**Background**
A builder of outdoor security robots needs a bare four-wheel, skid-steer chassis to carry its camera masts and sensor boxes. The robots patrol yards and car parks at walking pace, in all weather. We would build 120 a year. We are a sheet-metal fabricator with a small machine shop.

**Goals**
- Carry 50 kg on a flat deck with a clear area of at least 450 x 340 mm, its surface no higher than 300 mm.
- Four lashing points, each good for 200 N.
- With full payload: at least 4.5 km/h on the level, drive and hold on a 15 degree slope, climb a 50 mm step, and turn on the spot on dry concrete.
- Three hours of level patrol per charge.
- Give the payload 12 V at 2 A and CAN through two M12 sockets whose caps don't stand above the deck.
- Stop by a button on the robot and by the hand radio, in both cases without relying on the robot's own software.
- Can be pushed by hand, or towed with 350 N when the battery is dead.

**Constraints**
- At most 1,000 mm long and 850 mm wide, to pass a 900 mm door.
- At most 85 kg without payload.
- At least 115 mm of ground clearance under the body.
- 48 V supply, to suit the customer's chargers; rated motor power 1.2 kW in total.
- Body closed to IP54, working in air up to 35 °C.
- A failed drive is swapped within an hour, with hand tools.
- Works cost at most 6,500 euros.
- The volume pays for no press dies or casting tools. One welder and two fitters build the robots in small batches.

## Design

**What the ground asks of each wheel**

I plan for 70 kg empty, so 120 kg loaded, or 294 N on each wheel. The tyre radius is 190 mm.

- 15 degree slope: 120 x 9.81 x sin 15° x 0.19 / 4 = 14.5 N m per wheel.
- 50 mm step: 294 N x 0.128 m = 38 N m, for a moment.
- Turning on the spot, friction 0.7, wheelbase 515 and track 620: 0.7 x 294 x 515/620 x 0.19 = 32 N m. Without springs the robot can stand on two wheels, which doubles this to 65 N m.

Turning sizes the drive, not climbing.

**Decisions**

1. **A short wheelbase.** Using the full 1,000 mm of length with these tyres would give a wheelbase of 620 and ask 39 N m in a turn. At 515 the need stays below the rated torque of a 300 W motor.

2. **One gearmotor per wheel.** Two 600 W motors with a chain along each side would save two motors. But chains need tensioning, and one failure takes out a whole side. Four equal drives of 300 W use the 1.2 kW and make one spare fit every corner. Each motor gives 0.8 N m, 1.6 at peak, at 3,600 rpm. Through 50:1 at 90% that is 36 N m rated and 72 at peak, at 72 rpm. A spring-applied brake of 1.3 N m on the motor shaft holds 65 N m at the wheel.

3. **The wheel gets its own bearings.** A wheel on the gearbox's 20 mm shaft would be cheaper. With two wheels carrying the robot, sideways scrub alone puts 0.7 x 588 N x 0.19 m = 78 N m of bending into that shaft: 100 MPa, reversing each turn, before the keyway's notch. So two 6205 bearings, 36 mm apart, carry an axle of 42CrMo4. The outer one sees (78 N m + 588 N x 0.0745 m) / 0.036 m = 3.4 kN, against a static rating of 7.8 kN. An Oldham coupling with a bronze slider passes torque only and takes 0.4 mm of offset.

4. **The drive is a cartridge.** Gearbox, motor, brake and encoder are 179 mm long, and opposed drives leave 18 mm between them. They can't be withdrawn inwards, so each slides out through the side wall. The 80 mm gearmotor passes an 82 mm bore, which also centres the bearing housing. Two M6 threads in the housing's flange jack it out.

5. **A folded, welded body.** A tube frame with panels would need many seals. One folded sheet makes floor, side walls and deck flanges; two end walls close it. It is 3 mm aluminium 5052, which folds and welds well and keeps the mass down. Drive plates 8 mm thick are welded outside the walls, then faced and bored in line, so welding distortion doesn't reach the wheels.

6. **Cross members under the deck.** Between its side screws, 394 mm apart, the deck would sag about 6 mm under 490 N spread over 450 x 340 mm. Two channels beside the battery support it through the gasket and tie the walls together.

7. **Spun steel wheels.** A cast wheel needs a tool that 480 a year won't repay. Two rim halves of 1.9 mm S355 are spun, welded back to back and stiffened by a 3.4 mm centre disc. The cost limit rules out a tyre of our own, so they take a stock 10-inch scooter tyre. Aluminium would be lighter, but the mass limit allows steel.

8. **Connectors sunk at the front of the deck.** A milled cup below an opening holds both M12 sockets, with their caps 8 mm below the deck surface. Rain leaves by a pipe that passes between the front encoders and through the floor.

9. **Supply and stop.** A 48 V, 20 Ah battery sits between the axles. Each axle has one dual driver, bolted to the floor, which cools it. The stop has two circuits, and either opens the contactor and closes the brakes without software. The second runs through the radio receiver's fail-safe relay and the braking resistor's thermal cut-out. A release switch opens the brakes from the robot's 12 V, or from an outside 12 V inlet when the battery is dead.

10. **Cables.** The 48 V leads run along the left wall, 12 V and signals along the right, through grommets in the cross members. Motor leads have an arch of slack. The payload and aerial leads have loops, so the deck lifts before they are unplugged. No cable crosses a moving joint.

**Making the pieces**

- Tub, end walls, cross members, deck, battery tray and straps: laser-cut and folded 5052, with an inside bend radius of 3.8 mm.
- Drive plates: cut from thicker 5052 and milled down to 8 mm round a 4 mm spigot that finds the wall's hole.
- Tow lug: cut from 8 mm 5052.
- Bearing housing: turned and milled 6061, both bearing seats bored in one chucking.
- Axle and coupling hub: pre-hardened 42CrMo4, turned and milled; the axle's journals are ground.
- Wheel hub: turned C45, broached for its key.
- Bearing spacer and sleeve: turned from steel tube. The sleeve is 0.1 mm shorter, so clamping the inner rings doesn't load the balls.
- Coupling slider and connector cup: milled.
- Hub end washer: laser-cut from hardened and tempered plate.
- Rim halves and centre disc: spun and drilled.
- Gaskets and pads: laser-cut from foam or rubber sheet, with no die.
- Bought: gearmotors, bearings, seals, tyres, battery, drivers, switches and fasteners. The controller board is our own.

**Putting it together**

1. Weld the body, machine the drive plates, and coat.
2. Fit studs, nuts and grommets, then the floor electrics and rear panel units.
3. Build each drive on the bench, slide it through its wall and fit four M8 screws. Add key, hub, washer and central M10 screw.
4. Lay and test the harness. Strap in the battery and plug it in last.
5. Weld, coat and tyre the wheels, and bolt them on.
6. Fit cup, pipe and aerial to the deck. Plug in and screw the deck down with eight screws and four eye bolts.

To change a drive, take off payload, deck, wheel and hub, unplug the leads and pull the cartridge.

**Check against the brief**

- Payload 50 kg: met by calculation; the deck sees about 40 MPa, against a yield point of at least 130, even without help from the cross members.
- Clear deck: met, 540 x 382 mm behind the connectors and between the screws; surface at 262 mm.
- Lashing, 200 N: met; a sideways pull bends the M6 eye bolt to about 176 MPa, against 450.
- Speed: met, 72 rpm gives 5.2 km/h.
- Slope: met, 14.5 N m needed, 36 available and 65 held.
- Step of 50 mm: 38 N m against a 72 peak; grip to be tested.
- Turning on the spot: not shown; to be tested on concrete. At 125 kg it takes 34 N m of the 36 rated, and on two wheels 68 of the 72 peak, where a friction above 0.74 stalls it. If concrete grips harder, the gearbox needs a higher ratio; 55:1 still gives 4.7 km/h.
- Three hours: 960 Wh at an estimated 165 W gives over five hours; to be tested with real turning.
- Payload supply: met, 12 V through a 3 A fuse, and CAN.
- Stop, pushing and release: provided; to be tested.
- Towing, 350 N: not shown. The lug's net section sees only 2 MPa, but a straight pull bends the 3 mm rear wall beside the weld, where 5052 is softened; a pull to the side also twists the wall, and is to be tested. Both stresses must be worked out first; a doubler behind the wall would lower them.
- Size: met, 895 x 756 mm.
- Mass: met; the pieces add up to about 75 kg, 5 more than planned, which raises the loads and torques above by 4%.
- Ground clearance: met, 131 mm at the drain pipe, the body's lowest point.
- 48 V and 1.2 kW: met.
- IP54: to be tested with dust and by spraying.
- 35 °C: level running loses an estimated 90 W, which warms 0.9 m² of skin by about 10 K; to be tested. Full sun on the black deck can add some 300 W. What that does to battery and electronics is still to be calculated; a pale deck would take in less. Full power is for minutes only, after which the drivers cut back.
- Drive swap in an hour: to be tested. Removing payload and deck is the price of a closed body.
- Cost: not costed. Prices and hours have to be added up before release, against 6,500 euros and against what one welder and two fitters can build in a year. Folded sheet, spun rims, a stock tyre and stock gearboxes serve it, and no piece needs a die.

One more point is open: driving down 15 degrees at full speed with a full battery sends an estimated 310 W into a 300 W braking resistor. Long descents overload it, so the robot needs a larger resistor, or a downhill speed limit in the controller. If an overheated resistor simply dropped out, 125 kg could run away downhill and injure someone, so its thermal cut-out is a separate contact that leaves the resistor connected and opens the second stop circuit, which closes the brakes. A lead of its own joins it to the controller board.

design.py (build123d, millimetres) builds the pieces and their assembly, and ends with product, the parts list, where each made piece names the folder of its shop programs. Its other words: bodies: what moves as one, the first standing still; joins: how the copies of a body hold; joints: a tree, each at 0 in the pose drawn; couples: gears, screws, belts and cables; rolls: how it runs on the floor; cables: drawn only; order: each copy with the way it comes from, and how far; show: about six seconds of the product at work; along: threaded on before the wire is fixed; carries: the load of its use; yearly: how many are made in a year; spec: the ratings, loads, sizes and flows of such a product; drives: what moves each axis; tools: tool points with their payload; unit: two parts of one bought reducer or screw. Part 1 of 3:

FILE: design.py
"""Four-wheel skid-steer robot chassis. The front is at -x and the robot's left at -y."""

import math

from build123d import *


# Axes
WHEELBASE, TRACK, TYRE_R = 515, 620, 190
RATIO, RATED_TORQUE, PEAK_TORQUE = 50, 36, 72  # N m at the wheel

# Sheet: thickness and inside bend radius
SHEET, BEND = 3.04, 3.8
ROUND = SHEET + BEND
RUBBER, SQUEEZED = 2, 1.6  # flat seals, free and fitted
EDGE_BREAK = 0.3  # on the cut edges of deck, end walls and rim lips that a hand meets

# Deck
DECK_L, DECK_W, DECK_Z, SKIRT = 740, 440, 262, 21
SKIRT_GAP = 0.4  # at each corner, between two skirts
OPENING_AT, OPENING_L, OPENING_W, OPENING_R = (-236, 47), 80, 100, 7
DECK_SCREW_X, DECK_SCREW_Y, DECK_HOLE = (-350, -175, 0, 175, 350), 197, 7.5
AERIAL_AT, AERIAL_L, AERIAL_HOLE = (-245, -55), 92, 6.5
UNDER_DECK = DECK_Z - SHEET
SIDE_SCREWS = [(x, side * DECK_SCREW_Y) for side in (-1, 1) for x in DECK_SCREW_X]
END_SCREWS = [(DECK_SCREW_X[0], 0), (DECK_SCREW_X[-1], 0)]
DECK_SCREWS = SIDE_SCREWS + END_SCREWS
DECK_EYES = [(x, y) for x, y in SIDE_SCREWS if x in DECK_SCREW_X[1::2]]  # these four are eye bolts
PLAIN_SCREWS = [place for place in DECK_SCREWS if place not in DECK_EYES]
EYE_D, EYE_HOLE, EYE_W, EYE_L, EYE_H = 14, 6, 7, 30, 14  # DIN 444 B M6 x 30

# Tub
BODY_L, BODY_W, CLEARANCE = 732, 432, 135
LIP, END_FLANGE, WELD_GAP, BEND_RELIEF = 34, 33, 0.3, 1.5
RIVET_D, RIVET_HEAD_D, RIVET_HEAD, RIVET_L = 9, 13, 1.5, 22  # closed rivet nut M6; its head stops the deck
WALL_HOLE, WALL_BOLT_HOLE = 87, 14  # for the drive plate's spigot and its nuts
PANEL_HOLE, PANEL_FLAT = 22.5, 1  # the flat keeps a switch from turning
CHARGE_Y, SWITCH_Y, RELEASE_Y, STOP_Y, INLET_Y = -160, -90, 35, 90, 160  # on the rear wall, at axle height
TOW_Z, TOW_L, TOW_H, TOW_T, TOW_HOLE, TOW_TAB = 162, 42, 40, 7.94, 18, 16  # the tow lug, in the middle of the rear wall
CROSS_X, CROSS_FLANGE = 114, 20
WAY_Y, WAY_Z, WAY_PITCH, GROMMET_HOLE = 190, 200, 6.2, 30  # the cable way along each wall
FOAM, GASKET_HOLE, GASKET_W = 2.1, 14, 25
TUB_L, TUB_H = BODY_L - 2 * SHEET, UNDER_DECK - RIVET_HEAD - CLEARANCE
FLOOR, LIP_Z, AXLE_H = CLEARANCE + SHEET, CLEARANCE + TUB_H, TYRE_R - CLEARANCE
INSIDE_W, MOUTH_W = BODY_W - 2 * SHEET - 2 * WELD_GAP, BODY_W - 2 * LIP - WELD_GAP  # the flanges spring, and are clamped in for welding
CROSS_H, CROSS_FOOT_W = TUB_H - SHEET, INSIDE_W - 2 * ROUND

# Drive plate and bearing housing
PLATE_T, PLATE_L, PLATE_BELOW, PLATE_ABOVE, PLATE_R = 8, 150, 48, 46, 10
PLATE_SPIGOT_D, PLATE_SPIGOT = WALL_HOLE - WELD_GAP, 4
PILOT_D, PILOT_PLAY, LEAD_IN, ORING_LEAD_IN = 82, 0.05, 0.5, 1.2
BOLT_PITCH, BOLT_HOLE, PRESS_NUT_D = (86, 66), 9, 10.5
JACK_THREAD, JACK_HOLES = 6, [(-54, 0), (54, 0)]  # two screws in these push the drive out of its seat
GEAR_Y = 188  # the gearbox's output face, from the middle plane
FLANGE_D, FLANGE_FLATS, FLANGE_T, NOSE_D, HOUSING_L, THROAT_D = 124, 98, 12, 66, 101, 44
ROOM_D, THROAT_L = 54, 2.5  # the coupling's room, and the shoulder behind it
ORING_AT, ORING_D, ORING_CORD, ORING_GROOVE = 30, 78.7, 2, 2.65  # O-ring 78 x 2, greased, squeezed 18%
GEAR_PILOT_D, GEAR_PCD, GEAR_HOLE, GEAR_RECESS = 60, 70, 6.4, 4
FLUTE_D, FLUTE_PCD = 12.7, 72  # room for the gearbox screws and their key
BEARING_BORE, BEARING_D, BEARING_W, BEARING_PITCH = 25, 52, 15, 36  # 6205-2RS C3
INNER_RING_D, SEAT_D, SEAT_AT = 33.6, 52.02, 40  # seat 52 H7: the outer rings slide, between the shoulder and the circlip
CIRCLIP_T, CIRCLIP_GROOVE, CIRCLIP_D = 2, 2.15, 55  # DIN 472, 52 x 2
SEAL_BORE, SEAL_W = 35, 7  # DIN 3760, 35 x 52 x 7
SPACER_BORE, SPACER_D, SLEEVE_BORE, SLEEVE_D, SPACER_EDGE = 25.2, 31, 45, 51.9, 0.3
PLATE_Y = BODY_W / 2 + PLATE_T
PILOT_L, SPACER_L = PLATE_Y - GEAR_Y, BEARING_PITCH - BEARING_W
SLEEVE_L = SPACER_L - 0.1  # short, so that the clamp on the inner rings puts no load on the balls
CIRCLIP_AT = SEAT_AT + BEARING_PITCH + BEARING_W
BEARING_Y = GEAR_Y + SEAT_AT
BOLTS = [(a * BOLT_PITCH[0] / 2, b * BOLT_PITCH[1] / 2) for a, b in ((1, 1), (-1, 1), (-1, -1), (1, -1))]

# Oldham coupling between gearbox and axle, packed with grease. It takes 0.4 of offset, so the gearbox sees torque only;
# at peak torque each dog bears 1.7 kN, or 50 MPa
COUPLING_D, COUPLING_BOSS_D, COUPLING_BORE, COUPLING_AT, COUPLING_L, COUPLING_FLANGE = 50, 34, 20, 2, 23, 5
DOG_W, DOG_H, DOG_RECESS_D, DOG_PLAY = 12, 5.5, 37, 0.06
SLIDER_T, SLIDER_BORE, SLOT_FLOOR, SLOT_R = 6, 21, 15, 2.4

# Axle
SHOULDER_D, SHOULDER_AT = 31.5, 14
JOURNAL_D, WAIST_D, RELIEF_W, HUB_BORE, HUB_SEAT_L, SLIP = 25.01, 24.4, 2, 22, 25, 0.03  # journals 25 k5
KEY, KEY_L, KEY_SUNK, KEYWAY_DEPTH = 6, 22, 3.5, 2.8  # DIN 6885
END_THREAD, END_THREAD_L, CENTRE_D = 10, 26, 11
JOURNAL_END = SHOULDER_AT + BEARING_PITCH + BEARING_W - LEAD_IN
AXLE_L, AXLE_Y = JOURNAL_END + HUB_SEAT_L, BEARING_Y - SHOULDER_AT

# Hub
HUB_D, BOSS_D, BOSS_RECESS_D, HUB_FACE_Y = 138, 46, 36, 299
HUB_T, HUB_L = 8, 34
STUD_PCD, STUDS, STUD_ANGLE, STUD_D, STUD_L = 110, 3, 60, 10, 31
STUD_SEAT, STUD_HOLE = 10.5, 11
# The hub screw, class 10.9, clamps with 23 kN: 395 MPa in its washer, and the hub stays seated to 150 N m of tilt
END_WASHER_D, END_WASHER_BORE, END_WASHER_T = 30, 10.5, 6.35
HUB_Y = GEAR_Y + CIRCLIP_AT
HUB_FACE = HUB_FACE_Y - HUB_Y

# Wheel: radii on the tyre's side of the sheet, and widths from the tyre's middle plane
RIM_T, DISC_T = 1.9, 3.42
BEAD_D, RIM_W, SEAT_TAPER, HEEL_R = 253.2, 114.3, 5, 3  # seats of rim 10 x MT 4.50, ISO 4249-3
BEAD_W, HUMP_R, HUMP_BEND = 12, 127, 5  # the hump rounds off to 252.3 across, 16 from the flange
WEB_R, WELL_R, FLANGE_R, LIP_R = 110, 118, 141, 145
STEP_W, LIP_W = 36, 62.5
DISC_FLAT_R, DISC_R, DISC_DISH, DISC_BEND = 71, 81, 10, 16
CENTRE_HOLE = BOSS_D + 0.5
VALVE_HOLE, VALVE_AT, VALVE_ANGLE = 11.5, 15, 270  # TR412 hole in the inner half
SEAM_Y = HUB_FACE_Y + RIM_T
OFFSET = TRACK / 2 - SEAM_Y
VALVE_SLOPE = math.atan2(WELL_R - WEB_R, STEP_W - OFFSET)
VALVE_R = WEB_R + VALVE_AT * math.tan(VALVE_SLOPE) - RIM_T / math.cos(VALVE_SLOPE)

# Tyre
TYRE_W, CROWN_R, SHOULDER_W = 136, 95, 64
TREAD_T, SIDEWALL_T = 9, 7
PITCHES, TREAD_ANGLE, GROOVE_W, GROOVE_DEPTH = 12, 23, 2.6, 3
GROOVES = [  # of one pitch: distance from the middle plane, degrees round the tyre
    [(-48, -12), (-24, -4.5), (0, 0), (32, 3.5), (60, 5)],
    [(-3, 0.8), (-28, 5.5), (-60, 13)],
    [(3, 12.5), (33, 17.5), (60, 25)],
]

# Gearmotor
FRAME_D, GEARBOX_L, MOTOR_L, BRAKE_L, ENCODER_L = 80, 80, 62, 22, 15
GEAR_SHAFT_L, GEAR_KEY_AT, MOTOR_PILOT_D, SPIGOT = 28, 14, 50, 3
MOTOR_SHAFT_D, MOTOR_SHAFT_L, TAIL_D, SHAFT_FLAT = 12, 25, 8, 1
BRAKE_D, ENCODER_D, BRAKE_PCD, ENCODER_EAR = 58, 38, 48, 2.5
BRAKE_PILOT_D, ENCODER_PILOT_D, TAIL_SPIGOT = 36, 20, 2  # brake and encoder are each centred within 0.015
MOTOR_Y = GEAR_Y - GEARBOX_L
BRAKE_Y = MOTOR_Y - MOTOR_L
ENCODER_Y = BRAKE_Y - BRAKE_L
# sockets of a gearmotor: radius of the mouth, distance from the middle plane
PHASE_SOCKET, HALL_SOCKET, BRAKE_SOCKET, ENCODER_SOCKET = (39, 63), (39, 51), (37, 35), (27, 16)

# Battery
BATTERY_L, BATTERY_W, BATTERY_H, OUTLET_Y, OUTLET_L = 216, 300, 95, -162, 40
TRAY_L, TRAY_W, TRAY_H, PAD_T = 226, 352, 22, 3
STRAP_X, STRAP_W, STRAP_SPAN, STRAP_L, STRAP_STUD_Y, STRAP_HOLE = 55, 40, 302, 356, 168, 5.8
STRAP_FOAM, STRAP_GAP, STRAP_PAD_L = 4.5, 3, 280
HANDLE_L, HANDLE_W, HANDLE_H, HANDLE_T = 240, 25, 16, 1.5
TRAY_Z = FLOOR + SHEET
BATTERY_Z, STRAP_H = TRAY_Z + PAD_T, PAD_T + BATTERY_H + STRAP_GAP + SHEET
STRAP_STUDS = [(a * STRAP_X, b * STRAP_STUD_Y) for a in (-1, 1) for b in (-1, 1)]

# Electrics in the bays between cross members and gearmotors
BAY_X, EAR_X, EAR_T, EAR_HOLE = 177, 33, 5, 4.5
DRIVER_L, DRIVER_W, DRIVER_H, DRIVER_EAR_Y, PLUG_H = 80, 140, 22, 63, 8
# the driver's sockets stand well back from the motors', so that each plug has 20 or more of straight lead and each lead an arch of slack
DRIVER_PLUGS = {"plus": (-30, 0), "minus": (-16, 0), "bus": (0, 0), "phase": (-30, 25), "hall": (-22, 51), "encoder": (-12, 16)}
CHOPPER_Z, CHOPPER_H = 12, 4
CONTACTOR_Y, CONTACTOR_H, CONTACTOR_POST, POST_H = -92, 44, 12, 10
FUSE_Y, FUSE_H, FUSE_LEAD_X = -173, 22, 21
BLADE_PITCH, BLADE_W, BLADE_T, BLADE_L = 16.2, 8, 0.8, 12.7  # MAXI, ISO 8820-3
CONVERTER_Y, CONVERTER_W, CONVERTER_H, CONVERTER_EAR_Y = 125, 74, 32, 44
RECEIVER_Y, RECEIVER_H = -150, 16
PLUS_Y, MINUS_Y, BLOCK_L, BLOCK_W, BLOCK_H = -149, -125, 54, 22, 24
CLAMP_PITCH, CLAMP_D, CLAMP_DEPTH = 14, 7, 12
CLAMPS = [(k - 1.5) * CLAMP_PITCH for k in range(4)]
RESISTOR_X, RESISTOR_L, RESISTOR_W, RESISTOR_H, RESISTOR_EAR_Y, RESISTOR_LEAD_Y = -325, 180, 60, 30, 100, -75  # ahead of the front gearmotors
BOARD_Y, BOARD_L, BOARD_W, BOARD_T, BOARD_R, BOARD_HOLE, SPACER_H = 131, 78, 112, 1.6, 3, 3.2, 15
BOARD_HOLES = [(a * EAR_X, b * 41) for a in (-1, 1) for b in (-1, 1)]
PLUG_ROWS = {
    -50: {"receiver": -28.5, "front left brake": -15.5, "front right brake": -6, "front bus": 6, "payload bus": 19, "payload power": 31},
    -5: {"cut-out": -5},
    8: {"first stop": -31, "release": -14, "rear bus": 4, "coil": 20},
    24: {"second stop": -24, "rear right brake": -3, "rear left brake": 12, "supply": 28}}
BOARD_PLUGS = {name: (x, y) for y, row in PLUG_ROWS.items() for name, x in row.items()}
BOARD_Z = FLOOR + SPACER_H
DRIVER_STUDS = [(end * BAY_X + a * EAR_X, b * DRIVER_EAR_Y) for end in (-1, 1) for a in (-1, 1) for b in (-1, 1)]
EAR_STUDS = [(x + a * EAR_X, y) for x, y in ((BAY_X, CONTACTOR_Y), (BAY_X, MINUS_Y), (BAY_X, PLUS_Y), (BAY_X, FUSE_Y), (-BAY_X, RECEIVER_Y)) for a in (-1, 1)]
UNIT_STUDS = DRIVER_STUDS + EAR_STUDS + [(x, y + b * ear) for x, y, ear in ((BAY_X, CONVERTER_Y, CONVERTER_EAR_Y), (RESISTOR_X, 0, RESISTOR_EAR_Y)) for b in (-1, 1)]
BOARD_STUDS = [(x - BAY_X, y + BOARD_Y) for x, y in BOARD_HOLES]
FLOOR_STUDS = {5: STRAP_STUDS, 4: UNIT_STUDS, 3: BOARD_STUDS}

# Connector cup under the deck opening
CUP_SCREWS = [(a * 36, b * 63) for a in (-1, 1) for b in (-1, 1)]
CUP_L, CUP_W, CUP_H, CUP_FLOOR, CUP_THREAD = 92, 146, 25.5, 8, 10
POCKET_W = 112  # it runs on under the deck, as far as the drain
CUP_BOSS_D, CUP_BOSS_H, CUP_GASKET_HOLE = 8, RIVET_HEAD, 8.5  # the bosses stop the deck
CUP_SOCKETS, CUP_SOCKET_HOLE = [(24, 25), (24, -25)], 16.5  # M12 panel sockets with an M16 neck
CUP_Z, CUP_SEAT = UNDER_DECK - CUP_H, CUP_H - CUP_BOSS_H
# The cup drains by a pipe that passes between the front encoders and slides through a grommet in the floor
DRAIN_AT, DRAIN_D, DRAIN_PITCH, DRAIN_BORE, DRAIN_L, DRAIN_THREAD, DRAIN_HOLE = (-230, 0), 13.16, 1.337, 8.9, 110, 7.5, 19  # thread 1/4, ISO 7-1
DRAIN_GROMMET_BORE = 12  # free; the pipe stretches it
CUP_DRAIN = (DRAIN_AT[0] - OPENING_AT[0], DRAIN_AT[1] - OPENING_AT[1])

UP, DOWN = (Align.CENTER, Align.CENTER, Align.MIN), (Align.CENTER, Align.CENTER, Align.MAX)


# Outlines are lists of corners, (x, y) or (x, y, radius).

def blend(before, corner, after, radius):
    """Start, middle and end of the arc that rounds a corner."""
    a, b = (before - corner).normalized(), (after - corner).normalized()
    half = math.acos(a.dot(b)) / 2
    reach = radius / math.tan(half)
    return corner + a * reach, corner + (a + b).normalized() * (radius / math.sin(half) - radius), corner + b * reach


def blends(corners):
    """For each corner of a closed outline: its point, or the three points of its arc."""
    at = [Vector(*c[:2]) for c in corners]
    return [blend(at[k - 1], at[k], at[(k + 1) % len(at)], c[2]) if c[2:] and c[2] > 0 else (at[k],) for k, c in enumerate(corners)]


def outline(corners):
    """The face inside a closed outline."""
    turns, edges = blends(corners), []
    for before, turn in zip(turns[-1:] + turns, turns):
        if (turn[0] - before[-1]).length > 1e-6:
            edges.append(Edge.make_line(before[-1], turn[0]))
        if len(turn) == 3:
            edges.append(Edge.make_three_point_arc(*turn))
    return Face(Wire(edges))


def beside(corners, distance, closed=False):
    """The line that runs a distance to the right of this one."""
    at, moved = [Vector(*c[:2]) for c in corners], []
    for k, c in enumerate(corners):
        a = (at[k] - at[k - 1] if k or closed else at[1] - at[0]).normalized()
        b = (at[(k + 1) % len(at)] - at[k]).normalized() if k + 1 < len(at) or closed else a
        p = at[k] + Vector(a.Y + b.Y, -a.X - b.X) * (distance / (1 + a.dot(b)))
        moved.append((p.X, p.Y, *(r + math.copysign(1, a.cross(b).Z) * distance for r in c[2:])))
    return moved


def band(corners, thickness):
    """The section of a sheet that lies to the right of a line."""
    return outline(corners + beside(corners, thickness)[::-1])


def mirrored(half):
    """A line that is symmetric about x = 0, from its first half."""
    return half + [(-c[0], *c[1:]) for c in half[::-1]]


def oblong(length, width, radius=0, x=0, y=0):
    return [(x + a * length / 2, y + b * width / 2, radius) for a, b in ((1, -1), (1, 1), (-1, 1), (-1, -1))]


def flatted(diameter, depth):
    """A circle with one flat, toward +y."""
    return Face(Wire.make_circle(diameter / 2)) & outline(oblong(2 * diameter, 2 * diameter, y=-diameter / 2 - depth))


def ring_section(bore, outside, length, edge):
    """Half the section of a ring with four chamfers."""
    a, b = bore / 2, outside / 2
    return [(a + edge, 0), (b - edge, 0), (b, edge), (b, length - edge), (b - edge, length), (a + edge, length), (a, length - edge), (a, edge)]


def circle_of(count, diameter, start=0):
    angles = [math.radians(start + k * 360 / count) for k in range(count)]
    return [(diameter / 2 * math.cos(a), diameter / 2 * math.sin(a)) for a in angles]


STUD_PLACES = circle_of(STUDS, STUD_PCD, STUD_ANGLE)
GEAR_SCREWS, MOTOR_SCREWS = circle_of(4, GEAR_PCD), circle_of(4, GEAR_PCD, 45)
BRAKE_SCREWS, ENCODER_SCREWS = circle_of(3, BRAKE_PCD, 60), circle_of(2, BRAKE_PCD, 90)


# The body

TUB_SECTION = mirrored([(BODY_W / 2 - LIP, TUB_H), (BODY_W / 2, TUB_H, ROUND), (BODY_W / 2, 0, ROUND)])
WALL_HOLES = [(end * WHEELBASE / 2 + x, AXLE_H + z, d) for end in (-1, 1) for x, z, d in [(0, 0, WALL_HOLE), *((*b, WALL_BOLT_HOLE) for b in BOLTS)]]


def make_tub():
    """Floor, side walls and deck flanges, folded from one sheet."""
    with BuildPart() as tub:
        with BuildSketch(Plane.YZ):
            add(band(TUB_SECTION, SHEET))
        extrude(amount=TUB_L / 2, both=True)
        with BuildSketch(Plane.XZ):
            for x, z, d in WALL_HOLES:
                with Locations((x, z)):
                    Circle(d / 2)
        extrude(amount=BODY_W, both=True, mode=Mode.SUBTRACT)
        with Locations(*((x, y, TUB_H) for x, y in SIDE_SCREWS)):
            Hole(RIVET_D / 2, SHEET)
        for d, places in FLOOR_STUDS.items():
            with Locations(*((x, y, SHEET) for x, y in places)):
                Hole(d / 2, SHEET)
        with Locations((*DRAIN_AT, SHEET)):
            Hole(DRAIN_HOLE / 2, SHEET)
    return tub.part


END_WALL_H = TUB_H - 1  # leaves a groove for the corner weld
END_BEND_AT, END_RIVET_AT = TUB_H - ROUND, BODY_L / 2 - DECK_SCREW_X[-1]
END_WALL_SIDE = [
    (BODY_W / 2, 0, 2), (BODY_W / 2, END_WALL_H, ROUND), (MOUTH_W / 2 + BEND_RELIEF, END_WALL_H),
    (MOUTH_W / 2 + BEND_RELIEF, END_BEND_AT - BEND_RELIEF), (MOUTH_W / 2, END_BEND_AT - BEND_RELIEF)]
PANEL_HOLES = [(-y, AXLE_H) for y in (CHARGE_Y, SWITCH_Y, RELEASE_Y, STOP_Y, INLET_Y)]
TOW_SLOT = oblong(TOW_T + WELD_GAP, TOW_TAB + WELD_GAP, y=TOW_Z - CLEARANCE)


def make_front_wall():
    """Its flange slides in between the tub's flanges, which centre it, and closes the deck's seat."""
    with BuildPart() as wall:
        with BuildSketch():
            add(outline(mirrored(END_WALL_SIDE + [(MOUTH_W / 2, END_BEND_AT)])))
        extrude(amount=SHEET)
        with BuildSketch(Plane.YZ):
            add(band([(TUB_H, END_FLANGE), (TUB_H, 0, ROUND), (END_BEND_AT - BEND_RELIEF, 0)], SHEET))
        extrude(amount=MOUTH_W / 2, both=True)
        with BuildSketch(Plane.XZ.offset(-TUB_H)):
            with Locations((0, END_RIVET_AT)):
                Circle(RIVET_D / 2)
        extrude(amount=SHEET, mode=Mode.SUBTRACT)
    return wall.part


def make_rear_wall():
    """The front wall, with holes for the panel units and a slot for the tow lug."""
    with BuildPart() as wall:
        add(make_front_wall())
        with BuildSketch():
            with Locations(*PANEL_HOLES):
                add(flatted(PANEL_HOLE, PANEL_FLAT))
            add(outline(TOW_SLOT))
        extrude(amount=SHEET, mode=Mode.SUBTRACT)
    return wall.part


TOW_LUG = mirrored([(TOW_TAB / 2, -SHEET), (TOW_TAB / 2, 0), (TOW_H / 2, 0), (TOW_H / 2, TOW_L, TOW_H / 2 - 1)])
TOW_HOLE_AT = (0, TOW_L - TOW_H / 2)


def make_tow_lug():
    """Its tab sits in the rear wall's slot, which the weld all round the lug seals."""
    with BuildPart() as lug:
        with BuildSketch():
            add(outline(TOW_LUG))
            with Locations(TOW_HOLE_AT):
                Circle(TOW_HOLE / 2, mode=Mode.SUBTRACT)
        extrude(amount=TOW_T)
    return lug.part


def make_cross_member():
    """A channel beside the battery that ties the walls and carries the deck."""
    with BuildPart() as member:
        with BuildSketch(Plane.XZ):
            add(band([(CROSS_FLANGE, 0), (0, 0, ROUND), (0, CROSS_H, ROUND), (CROSS_FLANGE, CROSS_H)], SHEET))
        extrude(amount=INSIDE_W / 2, both=True)
        with BuildSketch(Plane.YZ):
            add(outline(mirrored([(CROSS_FOOT_W / 2, 0), (CROSS_FOOT_W / 2, ROUND), (INSIDE_W / 2, ROUND), (INSIDE_W / 2, CROSS_H - ROUND), (MOUTH_W / 2, CROSS_H - ROUND), (MOUTH_W / 2, CROSS_H)])))
            with Locations((-WAY_Y, WAY_Z - FLOOR), (WAY_Y, WAY_Z - FLOOR)):
                Circle(GROMMET_HOLE / 2, mode=Mode.SUBTRACT)
        extrude(amount=CROSS_FLANGE, mode=Mode.INTERSECT)
    return member.part


DRIVE_PLATE = oblong(PLATE_L, PLATE_BELOW + PLATE_ABOVE, PLATE_R, y=(PLATE_ABOVE - PLATE_BELOW) / 2)


def make_drive_plate():
    """Lies on the outside of the wall, placed by its spigot. Face and bore are cut after welding, and set the wheel's line."""
    with BuildPart() as plate:
        with BuildSketch():
            add(outline(DRIVE_PLATE))
            with Locations(*BOLTS):
                Circle(PRESS_NUT_D / 2, mode=Mode.SUBTRACT)
        extrude(amount=PLATE_T)
        Cylinder(PLATE_SPIGOT_D / 2, PLATE_SPIGOT, align=DOWN)
        with Locations((0, 0, PLATE_T)):
            CounterSinkHole(PILOT_D / 2, PILOT_D / 2 + ORING_LEAD_IN, counter_sink_angle=60)
    return plate.part


DECK_HOLES = [*((x, y, DECK_HOLE) for x, y in DECK_SCREWS), *((OPENING_AT[0] + x, OPENING_AT[1] + y, EAR_HOLE) for x, y in CUP_SCREWS), (*AERIAL_AT, AERIAL_HOLE)]
SIDE_SKIRT_L = DECK_L - 2 * SHEET - 2 * SKIRT_GAP


def make_deck():
    """The lid, with four skirts turned down; its top is z = 0."""
    with BuildPart() as deck:
        for plane, span, length, skirt_length in ((Plane.YZ, DECK_W, DECK_L, SIDE_SKIRT_L), (Plane.XZ, DECK_L, DECK_W, DECK_W)):
            with BuildSketch(plane):
                add(band(mirrored([(-span / 2, -SKIRT), (-span / 2, 0, ROUND)]), SHEET))
            extrude(amount=length / 2 - ROUND, both=True)
            with BuildSketch(plane):
                with Locations(*((side * (span - SHEET) / 2, -SKIRT) for side in (-1, 1))):
                    Rectangle(SHEET, SKIRT - ROUND, align=(Align.CENTER, Align.MIN))
            extrude(amount=skirt_length / 2, both=True)
        with BuildSketch():
            with Locations(OPENING_AT):
                RectangleRounded(OPENING_L, OPENING_W, OPENING_R)
            for x, y, d in DECK_HOLES:
                with Locations((x, y)):
                    Circle(d / 2)
        extrude(amount=-SHEET, mode=Mode.SUBTRACT)
    return deck.part


GASKET_L, GASKET_SPAN = TUB_L, BODY_W - 2 * ROUND
GASKET_EDGES = [-GASKET_L / 2 + GASKET_W, -CROSS_X - CROSS_FLANGE, -CROSS_X - ROUND, CROSS_X + ROUND, CROSS_X + CROSS_FLANGE, GASKET_L / 2 - GASKET_W]
GASKET_WINDOWS = [oblong(b - a, GASKET_SPAN - 2 * GASKET_W, 3, x=(a + b) / 2) for a, b in zip(GASKET_EDGES[::2], GASKET_EDGES[1::2])]


def make_deck_gasket():
    """Foam on the flanges and cross members, drawn at its free thickness."""
    with BuildPart() as gasket:
        with BuildSketch():
            RectangleRounded(GASKET_L, GASKET_SPAN, 3)
            for window in GASKET_WINDOWS:
                add(outline(window), mode=Mode.SUBTRACT)
            with Locations(*DECK_SCREWS):
                Circle(GASKET_HOLE / 2, mode=Mode.SUBTRACT)
        extrude(amount=FOAM)
    return gasket.part


def make_connector_cup():
    with BuildPart() as cup:
        with BuildSketch():
            Rectangle(CUP_L, CUP_W)
            with Locations(*CUP_SOCKETS):
                Circle(CUP_SOCKET_HOLE / 2, mode=Mode.SUBTRACT)
            with Locations(CUP_DRAIN):
                Circle(DRAIN_D / 2, mode=Mode.SUBTRACT)
        extrude(amount=CUP_SEAT)
        with Locations(*CUP_SCREWS):
            Cylinder(CUP_BOSS_D / 2, CUP_H, align=UP)
        with BuildSketch(Plane.XY.offset(CUP_FLOOR)):
            RectangleRounded(OPENING_L, POCKET_W, OPENING_R)
        extrude(amount=CUP_H, mode=Mode.SUBTRACT)
        with Locations(*((x, y, CUP_H) for x, y in CUP_SCREWS)):
            Hole(4 / 2, CUP_THREAD)
            Hole(3.3 / 2, CUP_THREAD + 3)
    return cup.part


def make_cup_gasket():
    """Foam, drawn at its free thickness."""
    with BuildPart() as gasket:
        with BuildSketch():
            Rectangle(CUP_L, CUP_W)
            RectangleRounded(OPENING_L, POCKET_W, OPENING_R, mode=Mode.SUBTRACT)
            with Locations(*CUP_SCREWS):
                Circle(CUP_GASKET_HOLE / 2, mode=Mode.SUBTRACT)
        extrude(amount=FOAM)
    return gasket.part


# The wheel joint. Each piece's z runs outward along the axle.

HOUSING_OUTSIDE = [
    (PILOT_D / 2 - 1, 0), ((PILOT_D - PILOT_PLAY) / 2, 2.5), ((PILOT_D - PILOT_PLAY) / 2, PILOT_L),
    (FLANGE_D / 2 - LEAD_IN, PILOT_L), (FLANGE_D / 2, PILOT_L + LEAD_IN), (FLANGE_D / 2, PILOT_L + FLANGE_T - LEAD_IN), (FLANGE_D / 2 - LEAD_IN, PILOT_L + FLANGE_T),
    (NOSE_D / 2, PILOT_L + FLANGE_T, 1.5), (NOSE_D / 2, HOUSING_L - 1), (NOSE_D / 2 - 1, HOUSING_L)]
HOUSING_INSIDE = [
    (SEAT_D / 2 + LEAD_IN, HOUSING_L), (SEAT_D / 2, HOUSING_L - 1), (SEAT_D / 2, SEAT_AT), (THROAT_D / 2, SEAT_AT),
    (THROAT_D / 2, SEAT_AT - THROAT_L), (ROOM_D / 2, SEAT_AT - THROAT_L), (ROOM_D / 2, GEAR_RECESS), (GEAR_PILOT_D / 2, GEAR_RECESS), (GEAR_PILOT_D / 2, LEAD_IN), (GEAR_PILOT_D / 2 + LEAD_IN, 0)]


def make_bearing_housing():
    """Carries both wheel bearings and the gearbox; z = 0 is the gearbox's face."""
    with BuildPart() as housing:
        with BuildSketch(Plane.XZ):
            add(outline(HOUSING_OUTSIDE + HOUSING_INSIDE))
            with Locations((ORING_D / 2, ORING_AT)):
                Rectangle(ORING_CORD, ORING_GROOVE, align=(Align.MIN, Align.CENTER), mode=Mode.SUBTRACT)
            with Locations((CIRCLIP_D / 2, CIRCLIP_AT)):
                Rectangle(CIRCLIP_T, CIRCLIP_GROOVE, align=(Align.MAX, Align.MIN), mode=Mode.SUBTRACT)
        revolve(axis=Axis.Z)
        Box(2 * FLANGE_D, FLANGE_FLATS, HOUSING_L, align=UP, mode=Mode.INTERSECT)
        with BuildSketch(Plane.XY.offset(PILOT_L + FLANGE_T)):
            with PolarLocations(FLUTE_PCD / 2, len(GEAR_SCREWS)):
                Circle(FLUTE_D / 2)
        extrude(amount=HOUSING_L, mode=Mode.SUBTRACT)
        with Locations(*GEAR_SCREWS):
            Hole(GEAR_HOLE / 2)
        with Locations(*BOLTS):
            Hole(BOLT_HOLE / 2)
        with Locations(*JACK_HOLES):
            Hole(JACK_THREAD / 2)
    return housing.part


WAIST = (SHOULDER_AT + BEARING_W + 1, SHOULDER_AT + BEARING_PITCH - 1)


def axle_outside(stock=0):
    """From the dogs to the hub's end; stock is left on the journals for grinding."""
    journal, seat, back = JOURNAL_D / 2 + stock, (HUB_BORE - SLIP) / 2, DOG_H + COUPLING_FLANGE
    return [
        (COUPLING_D / 2 - LEAD_IN, 0), (COUPLING_D / 2, LEAD_IN), (COUPLING_D / 2, back), (SHOULDER_D / 2, back, 1), (SHOULDER_D / 2, SHOULDER_AT), (journal, SHOULDER_AT),
        (journal, JOURNAL_END - 1), (JOURNAL_D / 2 - LEAD_IN, JOURNAL_END), (seat, JOURNAL_END), (seat, AXLE_L - LEAD_IN), (seat - LEAD_IN, AXLE_L)]


def beside_dogs():
    """What is milled off a rim, seen along x, to leave two dogs whose tips are at z = 0 and whose roots lie toward +z."""
    half = (DOG_W - DOG_PLAY) / 2
    return [outline([(side * y, z) for y, z in ((half - LEAD_IN, 0), (half, LEAD_IN), (half, DOG_H), (COUPLING_D, DOG_H), (COUPLING_D, 0))[::side]]) for side in (-1, 1)]


def keyseat(shaft_d, at):
    """The plane of a keyseat's floor, with its x along the shaft."""
    return Plane((shaft_d / 2 - KEY_SUNK, 0, at), x_dir=(0, 0, 1), z_dir=(1, 0, 0))


def make_axle():
    """Takes the coupling on two dogs, and the hub on a keyed seat."""
    with BuildPart() as axle:
        with BuildSketch(Plane.XZ):
            add(outline(axle_outside() + [(0, AXLE_L), (0, DOG_H), (DOG_RECESS_D / 2, DOG_H), (DOG_RECESS_D / 2, 0)]))
            for start, end in ((SHOULDER_AT, SHOULDER_AT + RELIEF_W), WAIST):
                with Locations((WAIST_D / 2, start)):
                    Rectangle(1, end - start, align=Align.MIN, mode=Mode.SUBTRACT)
        revolve(axis=Axis.Z)
        with BuildSketch(Plane.YZ):
            add(beside_dogs())
        extrude(amount=COUPLING_D, both=True, mode=Mode.SUBTRACT)
        with BuildSketch(keyseat(HUB_BORE, AXLE_L)):
            SlotOverall(2 * KEY_L, KEY)
        extrude(amount=KEY, mode=Mode.SUBTRACT)
        with Locations((0, 0, AXLE_L)):
            CounterSinkHole(END_THREAD / 2, CENTRE_D / 2, END_THREAD_L, 60)
            Hole(8.5 / 2, END_THREAD_L + 5)
    return axle.part


COUPLING_TIP = COUPLING_L + DOG_H
COUPLING_OUTSIDE = [
    (COUPLING_BOSS_D / 2 - LEAD_IN, 0), (COUPLING_BOSS_D / 2, LEAD_IN), (COUPLING_BOSS_D / 2, COUPLING_L - COUPLING_FLANGE, 1),
    (COUPLING_D / 2, COUPLING_L - COUPLING_FLANGE), (COUPLING_D / 2, COUPLING_TIP - LEAD_IN), (COUPLING_D / 2 - LEAD_IN, COUPLING_TIP)]
COUPLING_INSIDE = [(DOG_RECESS_D / 2, COUPLING_TIP), (DOG_RECESS_D / 2, COUPLING_L), (COUPLING_BORE / 2, COUPLING_L), (COUPLING_BORE / 2, LEAD_IN), (COUPLING_BORE / 2 + LEAD_IN, 0)]


def make_coupling_hub():
    """Keyed to the gearbox's shaft; its dogs stand square to the axle's."""
    with BuildPart() as hub:
        with BuildSketch(Plane.XZ):
            add(outline(COUPLING_OUTSIDE + COUPLING_INSIDE))
        revolve(axis=Axis.Z)
        with BuildSketch(Plane((0, 0, COUPLING_TIP), x_dir=(1, 0, 0), z_dir=(0, 1, 0))):
            add(beside_dogs())
        extrude(amount=COUPLING_D, both=True, mode=Mode.SUBTRACT)
        with BuildSketch():
            Rectangle(COUPLING_BORE / 2 + KEYWAY_DEPTH, KEY, align=(Align.MIN, Align.CENTER))
        extrude(amount=COUPLING_L, mode=Mode.SUBTRACT)
    return hub.part


def make_coupling_slider():
    """Slides one way on the hub's dogs, and the other way on the axle's."""
    with BuildPart() as slider:
        with BuildSketch():
            Circle(COUPLING_D / 2)
            Circle(SLIDER_BORE / 2, mode=Mode.SUBTRACT)
            with PolarLocations(SLOT_FLOOR, 4):
                RectangleRounded(COUPLING_D / 2, DOG_W, SLOT_R, align=(Align.MIN, Align.CENTER), mode=Mode.SUBTRACT)
        extrude(amount=SLIDER_T)
    return slider.part


def make_bearing_spacer():
    """Between the inner rings."""
    with BuildPart() as spacer:
        with BuildSketch(Plane.XZ):
            add(outline(ring_section(SPACER_BORE, SPACER_D, SPACER_L, SPACER_EDGE)))
        revolve(axis=Axis.Z)
    return spacer.part


def make_bearing_sleeve():
    """Between the outer rings."""
    with BuildPart() as sleeve:
        with BuildSketch(Plane.XZ):
            add(outline(ring_section(SLEEVE_BORE, SLEEVE_D, SLEEVE_L, SPACER_EDGE)))
        revolve(axis=Axis.Z)
    return sleeve.part


HUB_OUTSIDE = [
    (SHOULDER_D / 2, 0), (SEAL_BORE / 2, 3), (SEAL_BORE / 2, HUB_FACE - HUB_T, 1),
    (HUB_D / 2 - LEAD_IN, HUB_FACE - HUB_T), (HUB_D / 2, HUB_FACE - HUB_T + LEAD_IN), (HUB_D / 2, HUB_FACE - LEAD_IN), (HUB_D / 2 - LEAD_IN, HUB_FACE),
    (BOSS_D / 2, HUB_FACE), (BOSS_D / 2, HUB_L - 1), (BOSS_D / 2 - 1, HUB_L)]
HUB_INSIDE = [
    (BOSS_RECESS_D / 2 + 1, HUB_L), (BOSS_RECESS_D / 2, HUB_L - 1), (BOSS_RECESS_D / 2, HUB_SEAT_L), (HUB_BORE / 2, HUB_SEAT_L), (HUB_BORE / 2, LEAD_IN), (HUB_BORE / 2 + LEAD_IN, 0)]


def make_hub():
    """Its neck bears on the outer bearing and runs in the seal; its boss centres the wheel."""
    with BuildPart() as hub:
        with BuildSketch(Plane.XZ):
            add(outline(HUB_OUTSIDE + HUB_INSIDE))
        revolve(axis=Axis.Z)
        with BuildSketch():
            Rectangle(HUB_BORE / 2 + KEYWAY_DEPTH, KEY, align=(Align.MIN, Align.CENTER))
            with Locations(*STUD_PLACES):
                Circle(STUD_SEAT / 2)
        extrude(amount=HUB_L, mode=Mode.SUBTRACT)
    return hub.part


def make_end_washer():
    with BuildPart() as washer:
        with BuildSketch():
            Circle(END_WASHER_D / 2)
            Circle(END_WASHER_BORE / 2, mode=Mode.SUBTRACT)
        extrude(amount=END_WASHER_T)
    return washer.part


# The wheel: two spun halves, welded back to back, and a dished centre disc

def rim_contour(depth):
    """The tyre's side of a rim half: web, well, step, hump, bead seat, flange and lip. The tyre's middle plane lies at z = depth."""
    flange = depth + RIM_W / 2
    return [
        (CENTRE_HOLE / 2, 0), (WEB_R, 0, 8), (WELL_R, depth + STEP_W, HEEL_R), (HUMP_R, depth + STEP_W + 0.5, HUMP_BEND),
        (BEAD_D / 2 - BEAD_W * math.tan(math.radians(SEAT_TAPER)), flange - BEAD_W, HUMP_BEND), (BEAD_D / 2, flange, HEEL_R), (FLANGE_R, flange, 9), (LIP_R, depth + LIP_W)]


def rim_line(depth):
    """The face in view of a rim half."""
    return beside(rim_contour(depth), -RIM_T)


def make_outer_rim_half():
    with BuildPart() as half:
        with BuildSketch(Plane.XZ):
            add(band(rim_line(OFFSET), RIM_T))
        revolve(axis=Axis.Z)
        with Locations(*STUD_PLACES):
            Hole(STUD_HOLE / 2)
    return half.part


# The inner half lies turned over about x, so its holes are mirrored in y.
VALVE_PLANE = Plane((VALVE_R, 0, VALVE_AT), x_dir=(math.sin(VALVE_SLOPE), 0, math.cos(VALVE_SLOPE)), z_dir=(-math.cos(VALVE_SLOPE), 0, math.sin(VALVE_SLOPE)))
VALVE_PLACE = Rot(0, 0, -VALVE_ANGLE) * VALVE_PLANE.location


def make_inner_rim_half():
    with BuildPart() as half:
        with BuildSketch(Plane.XZ):
            add(band(rim_line(-OFFSET), RIM_T))
        revolve(axis=Axis.Z)
        with Locations(*STUD_PLACES):
            Hole(STUD_HOLE / 2)
        with Locations(VALVE_PLACE):
            Hole(VALVE_HOLE / 2, 2 * RIM_T)
    return half.part


DISC_LINE = [(CENTRE_HOLE / 2, DISC_T), (DISC_FLAT_R, DISC_T, DISC_BEND), (DISC_R, DISC_T + DISC_DISH)]


def make_centre_disc():
    with BuildPart() as disc:
        with BuildSketch(Plane.XZ):
            add(band(DISC_LINE, DISC_T))
        revolve(axis=Axis.Z)
        with Locations(*STUD_PLACES):
            Hole(STUD_HOLE / 2)
    return disc.part


def on_crown(across, degrees):
    """A point of the tread, and the way out of it there."""
    lean, turn = math.asin(across / CROWN_R), math.radians(degrees)
    radial = Vector(math.cos(turn), math.sin(turn))
    out = radial * math.cos(lean) + Vector(0, 0, math.sin(lean))
    return radial * (TYRE_R - CROWN_R) + out * CROWN_R, out


def groove(points):
    """The room of one tread groove."""
    line, sections = Edge.make_spline([Vector(across, degrees) for across, degrees in points]), []
    for k in range(7):
        p = line.position_at(k / 6)
        q = p + line.tangent_at(k / 6) * 0.1
        at, out = on_crown(p.X, p.Y)
        along = on_crown(q.X, q.Y)[0] - at
        side = along.cross(out).normalized() * (GROOVE_W / 2)
        low, high = at - out * GROOVE_DEPTH, at + out * 2
        sections.append(Wire.make_polygon([low - side, low + side, high + side, high - side]))
    return Solid.make_loft(sections)


def make_tyre():
    seat, heel, flange, lip = rim_contour(0)[-4:]
    toe = (seat[0] + math.tan(math.radians(SEAT_TAPER)), seat[1] + 1)
    shoulder = on_crown(SHOULDER_W, 0)[0].X
    bead = [(toe[0] + 14, toe[1] - 1), toe, heel, flange, lip[:2], (lip[0] + 2, LIP_W + 3.5), (shoulder - 9, TYRE_W / 2 + 1.2, 18), (shoulder, SHOULDER_W)]
    lining = [(TYRE_R - TREAD_T, 0), (TYRE_R - TREAD_T, 26, CROWN_R - TREAD_T - 10), (shoulder - 9, TYRE_W / 2 - SIDEWALL_T + 2, 10)]
    with BuildPart() as tyre:
        with BuildSketch(Plane.XZ):
            add(outline(lining + bead + [(TYRE_R - CROWN_R + CROWN_R ** 2 / (shoulder - TYRE_R + CROWN_R), 0)]) & Face(Wire.make_circle(CROWN_R)).moved(Pos(TYRE_R - CROWN_R, 0)))
            mirror(about=Plane.XZ)
        revolve(axis=Axis.Z)
        cuts = [groove(points) for points in GROOVES]
        add([cut.rotate(Axis.Z, TREAD_ANGLE + k * 360 / PITCHES) for k in range(PITCHES) for cut in cuts], mode=Mode.SUBTRACT)
    return tyre.part


def make_valve():
    """A snap-in valve with an angled stem; z = 0 is the rim's face in view."""
    with BuildPart() as valve:
        with BuildSketch(Plane.XZ):
            add(outline([(0, -5), (6.2, -5), (6.5, -RIM_T - 0.1), (VALVE_HOLE / 2, -RIM_T - 0.1), (VALVE_HOLE / 2, 0.3), (7, 0.6), (4.5, 12), (4.5, 20, 3), (0, 20)]))
        revolve(axis=Axis.Z)
        with BuildSketch(Plane.YZ):
            with Locations((0, 15)):
                Circle(3.8)
        extrude(amount=26)
    return valve.part


# Battery mounting

def make_battery_tray():
    with BuildPart() as tray:
        with BuildSketch(Plane.XZ):
            add(band(mirrored([(TRAY_L / 2, TRAY_H), (TRAY_L / 2, 0, ROUND)]), SHEET))
        extrude(amount=TRAY_W / 2, both=True)
        with Locations(*STRAP_STUDS):
            Hole(STRAP_HOLE / 2)
    return tray.part


def make_battery_strap():
    with BuildPart() as strap:
        with BuildSketch(Plane.YZ):
            add(band(mirrored([(STRAP_L / 2, 0), (STRAP_SPAN / 2, 0, ROUND), (STRAP_SPAN / 2, STRAP_H - SHEET, BEND)]), SHEET))
        extrude(amount=STRAP_W / 2, both=True)
        with Locations((0, -STRAP_STUD_Y), (0, STRAP_STUD_Y)):
            Hole(STRAP_HOLE / 2)
    return strap.part


BATTERY_PAD, STRAP_PAD = oblong(BATTERY_L - 6, BATTERY_W - 6, 5), oblong(STRAP_W, STRAP_PAD_L, 3)


def make_battery_pad():
    with BuildPart() as pad:
        with BuildSketch():
            add(outline(BATTERY_PAD))
        extrude(amount=PAD_T)
    return pad.part


def make_strap_pad():
    """Drawn at its free thickness."""
    with BuildPart() as pad:
        with BuildSketch():
            add(outline(STRAP_PAD))
        extrude(amount=STRAP_FOAM)
    return pad.part


# The controller

def make_controller_board():
    with BuildPart() as board:
        with BuildSketch():
            RectangleRounded(BOARD_L, BOARD_W, BOARD_R)
            with Locations(*BOARD_HOLES):
                Circle(BOARD_HOLE / 2, mode=Mode.SUBTRACT)
        extrude(amount=BOARD_T)
    return board.part


# The bought gearmotor. Each unit's origin is its outward face, and its sockets look along +x

def make_gearbox_case():
    with BuildPart() as case:
        with BuildSketch(Plane.XZ):
            add(outline([
                (21, SPIGOT), (GEAR_PILOT_D / 2 - LEAD_IN, SPIGOT), ((GEAR_PILOT_D - SLIP) / 2, SPIGOT - LEAD_IN), ((GEAR_PILOT_D - SLIP) / 2, 0), (FRAME_D / 2, 0, 1), (FRAME_D / 2, -GEARBOX_L, 1),
                (MOTOR_PILOT_D / 2, -GEARBOX_L), (MOTOR_PILOT_D / 2, SPIGOT + 1 - GEARBOX_L), (15, SPIGOT + 1 - GEARBOX_L), (15, -64), (30, -64), (30, -46), (26, -46), (26, -42.1), (30, -42.1), (30, -22), (21, -22)]))
        revolve(axis=Axis.Z)
        with Locations(*GEAR_SCREWS):
            Hole(6 / 2, 13)
        with Locations(*((x, y, -GEARBOX_L) for x, y in MOTOR_SCREWS)):
            Hole(5 / 2, 11)
    return case.part


def make_gearbox_output():
    # Planet carrier and keyed shaft, without the teeth
    shaft = (COUPLING_BORE - SLIP) / 2
    with BuildPart() as carrier:
        with BuildSketch(Plane.XZ):
            add(outline([(0, GEAR_SHAFT_L), (shaft - LEAD_IN, GEAR_SHAFT_L), (shaft, GEAR_SHAFT_L - LEAD_IN), (shaft, COUPLING_AT), (20.97, COUPLING_AT), (20.97, -22.1), (29.5, -22.1), (29.5, -42), (6.1, -42), (6.1, -27.9), (0, -27.9)]))
        revolve(axis=Axis.Z)
        with BuildSketch(keyseat(COUPLING_BORE, GEAR_KEY_AT)):
            SlotOverall(KEY_L, KEY)
        extrude(amount=KEY, mode=Mode.SUBTRACT)
    return carrier.part


def make_gearbox_input():
    # Sun and first stage on the motor's shaft, without the teeth
    with BuildPart() as sun:
        with BuildSketch(Plane.XZ):
            add(outline([(0, -28), (6, -28), (6, -42.1), (12, -42.1), (12, -46.1), (29, -46.1), (29, -63.9), (14.97, -63.9), (14.97, -75), (0, -75)]))
        revolve(axis=Axis.Z)
        with BuildSketch(Plane.XY.offset(-GEARBOX_L)):
            add(flatted(MOTOR_SHAFT_D + SLIP, SHAFT_FLAT))
        extrude(amount=MOTOR_SHAFT_L + 1, mode=Mode.SUBTRACT)
    return sun.part


def make_motor_stator():
    front, rear = (MOTOR_SHAFT_D + 2 * SLIP) / 2, (TAIL_D + 2 * SLIP) / 2
    with BuildPart() as stator:
        with BuildSketch(Plane.XZ):
            add(outline([
                (front, SPIGOT), (MOTOR_PILOT_D / 2 - LEAD_IN, SPIGOT), ((MOTOR_PILOT_D - SLIP) / 2, SPIGOT - LEAD_IN), ((MOTOR_PILOT_D - SLIP) / 2, 0), (FRAME_D / 2, 0, 1), (FRAME_D / 2, -MOTOR_L, 0.5),
                (BRAKE_PILOT_D / 2, -MOTOR_L), (BRAKE_PILOT_D / 2, TAIL_SPIGOT + LEAD_IN - MOTOR_L), (rear, TAIL_SPIGOT + LEAD_IN - MOTOR_L), (rear, -50), (21, -50), (21, -10), (front, -10)]))
        revolve(axis=Axis.Z)
        with Locations((30, 0, -MOTOR_L)):
            Box(20, FRAME_D, 25, align=(Align.MIN, Align.CENTER, Align.MIN), mode=Mode.SUBTRACT)
        for (reach, y), size in ((PHASE_SOCKET, 12), (HALL_SOCKET, 8)):
            with Locations((reach, 0, y - MOTOR_Y)):
                Box(10, size, size, align=(Align.MAX, Align.CENTER, Align.CENTER))
        with Locations(*MOTOR_SCREWS):
            Hole(5.5 / 2)
        with Locations(*((x, y, -MOTOR_L) for x, y in BRAKE_SCREWS)):
            Hole(4 / 2, 10)
    return stator.part


def make_motor_rotor():
    tail_end = 4 - MOTOR_L - BRAKE_L - ENCODER_L
    with BuildPart() as rotor:
        with BuildSketch(Plane.XZ):
            add(outline([(0, MOTOR_SHAFT_L), (MOTOR_SHAFT_D / 2, MOTOR_SHAFT_L), (MOTOR_SHAFT_D / 2, -10.1), (20.5, -10.1), (20.5, -49.9), (TAIL_D / 2, -49.9), (TAIL_D / 2, tail_end), (0, tail_end)]))
        revolve(axis=Axis.Z)
        for d, start, end in ((MOTOR_SHAFT_D, SPIGOT + 1, MOTOR_SHAFT_L), (TAIL_D, tail_end, -MOTOR_L)):
            with Locations((0, d / 2 - SHAFT_FLAT, start)):
                Box(d, d, end - start, align=(Align.CENTER, Align.MIN, Align.MIN), mode=Mode.SUBTRACT)
    return rotor.part


def spigot(pilot, bore):
    """The section of a spigot that stands on z = 0, from its bore outward."""
    r = (pilot - SLIP) / 2
    return [(bore, TAIL_SPIGOT), (r - LEAD_IN, TAIL_SPIGOT), (r, TAIL_SPIGOT - LEAD_IN), (r, 0)]


def make_brake_magnet():
    recess = TAIL_SPIGOT + LEAD_IN - BRAKE_L
    with BuildPart() as magnet:
        with BuildSketch(Plane.XZ):
            add(outline(spigot(BRAKE_PILOT_D, 7.1) + [
                (BRAKE_D / 2, 0), (BRAKE_D / 2, -BRAKE_L, 1), (ENCODER_PILOT_D / 2, -BRAKE_L), (ENCODER_PILOT_D / 2, recess), (7.1, recess), (7.1, -7), (19, -7), (19, -3), (7.1, -3)]))
        revolve(axis=Axis.Z)
        with Locations((BRAKE_SOCKET[0], 0, BRAKE_SOCKET[1] - BRAKE_Y)):
            Box(10, 8, 8, align=(Align.MAX, Align.CENTER, Align.CENTER))
        with Locations(*BRAKE_SCREWS):
            Hole(4.5 / 2)
        with Locations(*((x, y, -BRAKE_L) for x, y in ENCODER_SCREWS)):
            Hole(3 / 2, 8)
    return magnet.part


def make_brake_disc():
    with BuildPart() as disc:
        with BuildSketch(Plane.XZ):
            add(outline([(0, -1), (7, -1), (7, -3.1), (18.5, -3.1), (18.5, -6.9), (7, -6.9), (7, -14), (0, -14)]))
        revolve(axis=Axis.Z)
        with BuildSketch():
            add(flatted(TAIL_D + SLIP, SHAFT_FLAT))
        extrude(amount=-BRAKE_L, mode=Mode.SUBTRACT)
    return disc.part

def make_encoder_case():
    with BuildPart() as case:
        with BuildSketch():
            SlotOverall(BRAKE_PCD + 8, 9, rotation=90)
        extrude(amount=-ENCODER_EAR)
        Cylinder(ENCODER_D / 2, ENCODER_L, align=DOWN)
        with BuildSketch(Plane.XZ):
            add(outline(spigot(ENCODER_PILOT_D, 6.1) + [(6.1, 0)]))
        revolve(axis=Axis.Z)
        with Locations((ENCODER_SOCKET[0], 0, ENCODER_SOCKET[1] - ENCODER_Y)):
            Box(10, 12, 7, align=(Align.MAX, Align.CENTER, Align.CENTER))
        with BuildSketch(Plane.XZ):
            add(outline([(0, 0), (6.1, 0), (6.1, -7), (15, -7), (15, -9), (6.1, -9), (6.1, -13), (0, -13)]))
        revolve(axis=Axis.Z, mode=Mode.SUBTRACT)
        with Locations(*ENCODER_SCREWS):
            Hole(3.4 / 2)
    return case.part


def make_encoder_wheel():
    with BuildPart() as wheel:
        with BuildSketch(Plane.XZ):
            add(outline([(0, -1), (6, -1), (6, -7.1), (14, -7.1), (14, -8.9), (6, -8.9), (6, -11), (0, -11)]))
        revolve(axis=Axis.Z)
        with BuildSketch():
            add(flatted(TAIL_D + SLIP, SHAFT_FLAT))
        extrude(amount=-ENCODER_L, mode=Mode.SUBTRACT)
    return wheel.part


# Other bought electric units

def make_battery():
    """The pack is lifted by its own strap."""
    with BuildPart() as battery:
        Box(BATTERY_L, BATTERY_W, BATTERY_H, align=UP)
        fillet(battery.edges(), 3)
        with Locations((0, OUTLET_Y + 2, WAY_Z - BATTERY_Z)):
            Box(OUTLET_L, 22, 32)
        with BuildSketch(Plane.YZ):
            with Locations((0, BATTERY_H)):
                add(band(mirrored([(HANDLE_L / 2, 0), (HANDLE_L / 2 - 30, 0), (HANDLE_L / 2 - 55, HANDLE_H - HANDLE_T, 10)]), HANDLE_T))
        extrude(amount=HANDLE_W / 2, both=True)
    return battery.part


DRIVER_SOCKETS = [(*DRIVER_PLUGS[name], 10, 14) for name in ("plus", "minus", "bus")] + [
    (DRIVER_PLUGS[name][0], side * DRIVER_PLUGS[name][1], length, width) for name, length, width in (("phase", 10, 22), ("hall", 10, 7), ("encoder", 12, 7)) for side in (-1, 1)]


def make_motor_driver():
    """Its +x looks toward the axle that it drives."""
    with BuildPart() as driver:
        Box(DRIVER_L, DRIVER_W, DRIVER_H, align=UP)
        with Locations((0, 0, EAR_T)), GridLocations(2 * EAR_X, 2 * DRIVER_EAR_Y, 2, 2):
            Box(14, 14, DRIVER_H, align=UP, mode=Mode.SUBTRACT)
            Hole(EAR_HOLE / 2)
        for x, y, length, width in DRIVER_SOCKETS:
            with Locations((x, y, DRIVER_H)):
                Box(length, width, PLUG_H, align=UP)
        with Locations((0, DRIVER_W / 2, CHOPPER_Z)):
            Box(16, CHOPPER_H, 10, align=(Align.CENTER, Align.MIN, Align.CENTER))
    return driver.part


def make_brake_resistor():
    """In a ribbed aluminium case, whose flat side lies on the floor. The thermal cut-out has a terminal of its own."""
    with BuildPart() as resistor:
        with BuildSketch():
            RectangleRounded(RESISTOR_W - 20, 2 * RESISTOR_EAR_Y + 15, 4)
            with Locations((0, -RESISTOR_EAR_Y), (0, RESISTOR_EAR_Y)):
                Circle(EAR_HOLE / 2, mode=Mode.SUBTRACT)
        extrude(amount=EAR_T)
        Box(RESISTOR_W, RESISTOR_L, RESISTOR_H, align=UP)
        with Locations((0, 0, RESISTOR_H)):
            with GridLocations(8, 0, 6, 1):
                Box(3, RESISTOR_L, 2, align=DOWN, mode=Mode.SUBTRACT)
            with Locations((0, RESISTOR_LEAD_Y), (0, -RESISTOR_LEAD_Y)):
                Box(5, 12, PLUG_H, align=UP)
    return resistor.part


EARS = [(-EAR_X, 0), (EAR_X, 0)]


def eared_foot(width):
    with BuildSketch() as foot:
        RectangleRounded(2 * EAR_X + 12, width, 4)
        with Locations(*EARS):
            Circle(EAR_HOLE / 2, mode=Mode.SUBTRACT)
    return foot.sketch


def make_contactor():
    with BuildPart() as contactor:
        extrude(eared_foot(16), EAR_T)
        with BuildSketch():
            RectangleRounded(50, 38, 8)
        extrude(amount=CONTACTOR_H)
        with BuildSketch(Plane.XY.offset(CONTACTOR_H)):
            with Locations((-CONTACTOR_POST, -4), (CONTACTOR_POST, -4)):
                RegularPolygon(8, 6, major_radius=False)
            with Locations((0, 13)):
                Rectangle(10, 7)
        extrude(amount=POST_H)
        with Locations((0, -5, CONTACTOR_H)):
            Box(3, 26, POST_H + 6, align=UP)
    return contactor.part


def make_distribution_block():
    """One pole. Each lead has a spring clamp of its own, deep in the insulating case."""
    with BuildPart() as block:
        extrude(eared_foot(BLOCK_W), EAR_T)
        Box(BLOCK_L, BLOCK_W, BLOCK_H, align=UP)
        with Locations(*((x, 0, BLOCK_H) for x in CLAMPS)):
            Hole(CLAMP_D / 2, CLAMP_DEPTH)
    return block.part


def make_fuse_holder():
    """Both leads are moulded in, and the jaws lie deep in two slots."""
    with BuildPart() as holder:
        extrude(eared_foot(BLOCK_W), EAR_T)
        Box(BLOCK_L, BLOCK_W, FUSE_H, align=UP)
        with Locations((0, 0, FUSE_H)):
            with GridLocations(BLADE_PITCH, 0, 2, 1):
                Box(BLADE_W, BLADE_T - 0.04, BLADE_L + 1, align=DOWN, mode=Mode.SUBTRACT)
            with GridLocations(2 * FUSE_LEAD_X, 0, 2, 1):
                Cylinder(4.5, PLUG_H, align=UP)
    return holder.part


def make_fuse():
    """Pulled and pushed by hand, on its insulating body."""
    with BuildPart() as fuse:
        Box(29.2, 8.9, 21.6, align=UP)
        with GridLocations(BLADE_PITCH, 0, 2, 1):
            Box(BLADE_W, BLADE_T, BLADE_L, align=DOWN)
    return fuse.part


CONVERTER_PLUGS = {"plus": (19, -20), "minus": (30, -20), "out": (-22, -15)}


def make_converter():
    with BuildPart() as converter:
        with BuildSketch():
            RectangleRounded(18, 2 * CONVERTER_EAR_Y + 12, 4)
            with Locations((0, -CONVERTER_EAR_Y), (0, CONVERTER_EAR_Y)):
                Circle(EAR_HOLE / 2, mode=Mode.SUBTRACT)
        extrude(amount=EAR_T)
        Box(CONVERTER_W, CONVERTER_W, CONVERTER_H, align=UP)
        with Locations((0, 0, CONVERTER_H)):
            with GridLocations(6, 0, 4, 1):
                Box(3, CONVERTER_W, 8, align=DOWN, mode=Mode.SUBTRACT)
            with Locations(*CONVERTER_PLUGS.values()):
                Box(9, 12, PLUG_H, align=UP)
    return converter.part


RECEIVER_PLUGS = {"aerial": (-15, 0), "out": (8, 0)}


def make_receiver():
    with BuildPart() as receiver:
        extrude(eared_foot(14), EAR_T)
        Box(50, 30, RECEIVER_H, align=UP)
        with Locations((0, 0, RECEIVER_H)), Locations(*RECEIVER_PLUGS.values()):
            Box(8, 8, PLUG_H, align=UP)
    return receiver.part


# Panel units: z = 0 is the face that bears on the seal, and y is up
NECK_D, NECK_L, SWITCH_NECK_L, BEZEL_D, PANEL_NUT_T = 22, 20, 12, 32, 4
TERMINAL_AT, SWITCH_POST, SWITCH_POST_H = -38, 11, 29


def make_stop_button():
    with BuildPart() as button:
        with BuildSketch(Plane.XZ):
            add(outline([(0, 24), (20, 24, 5), (20, 14), (9, 12), (9, 5), (BEZEL_D / 2, 5, 1), (BEZEL_D / 2, 0), (9.5, 0), (9.5, -46), (0, -46)]))
        revolve(axis=Axis.Z)
        extrude(flatted(NECK_D, PANEL_FLAT), NECK_L, dir=(0, 0, -1))
    return button.part


def make_charge_socket():
    """The release inlet has the same shell, keyed differently."""
    with BuildPart() as socket:
        with BuildSketch(Plane.XZ):
            add(outline([(0, 9), (13, 9, 2), (13, 3), (BEZEL_D / 2, 3), (BEZEL_D / 2, 0), (9.5, 0), (9.5, -46), (0, -46)]))
        revolve(axis=Axis.Z)
        extrude(flatted(NECK_D, PANEL_FLAT), NECK_L, dir=(0, 0, -1))
    return socket.part
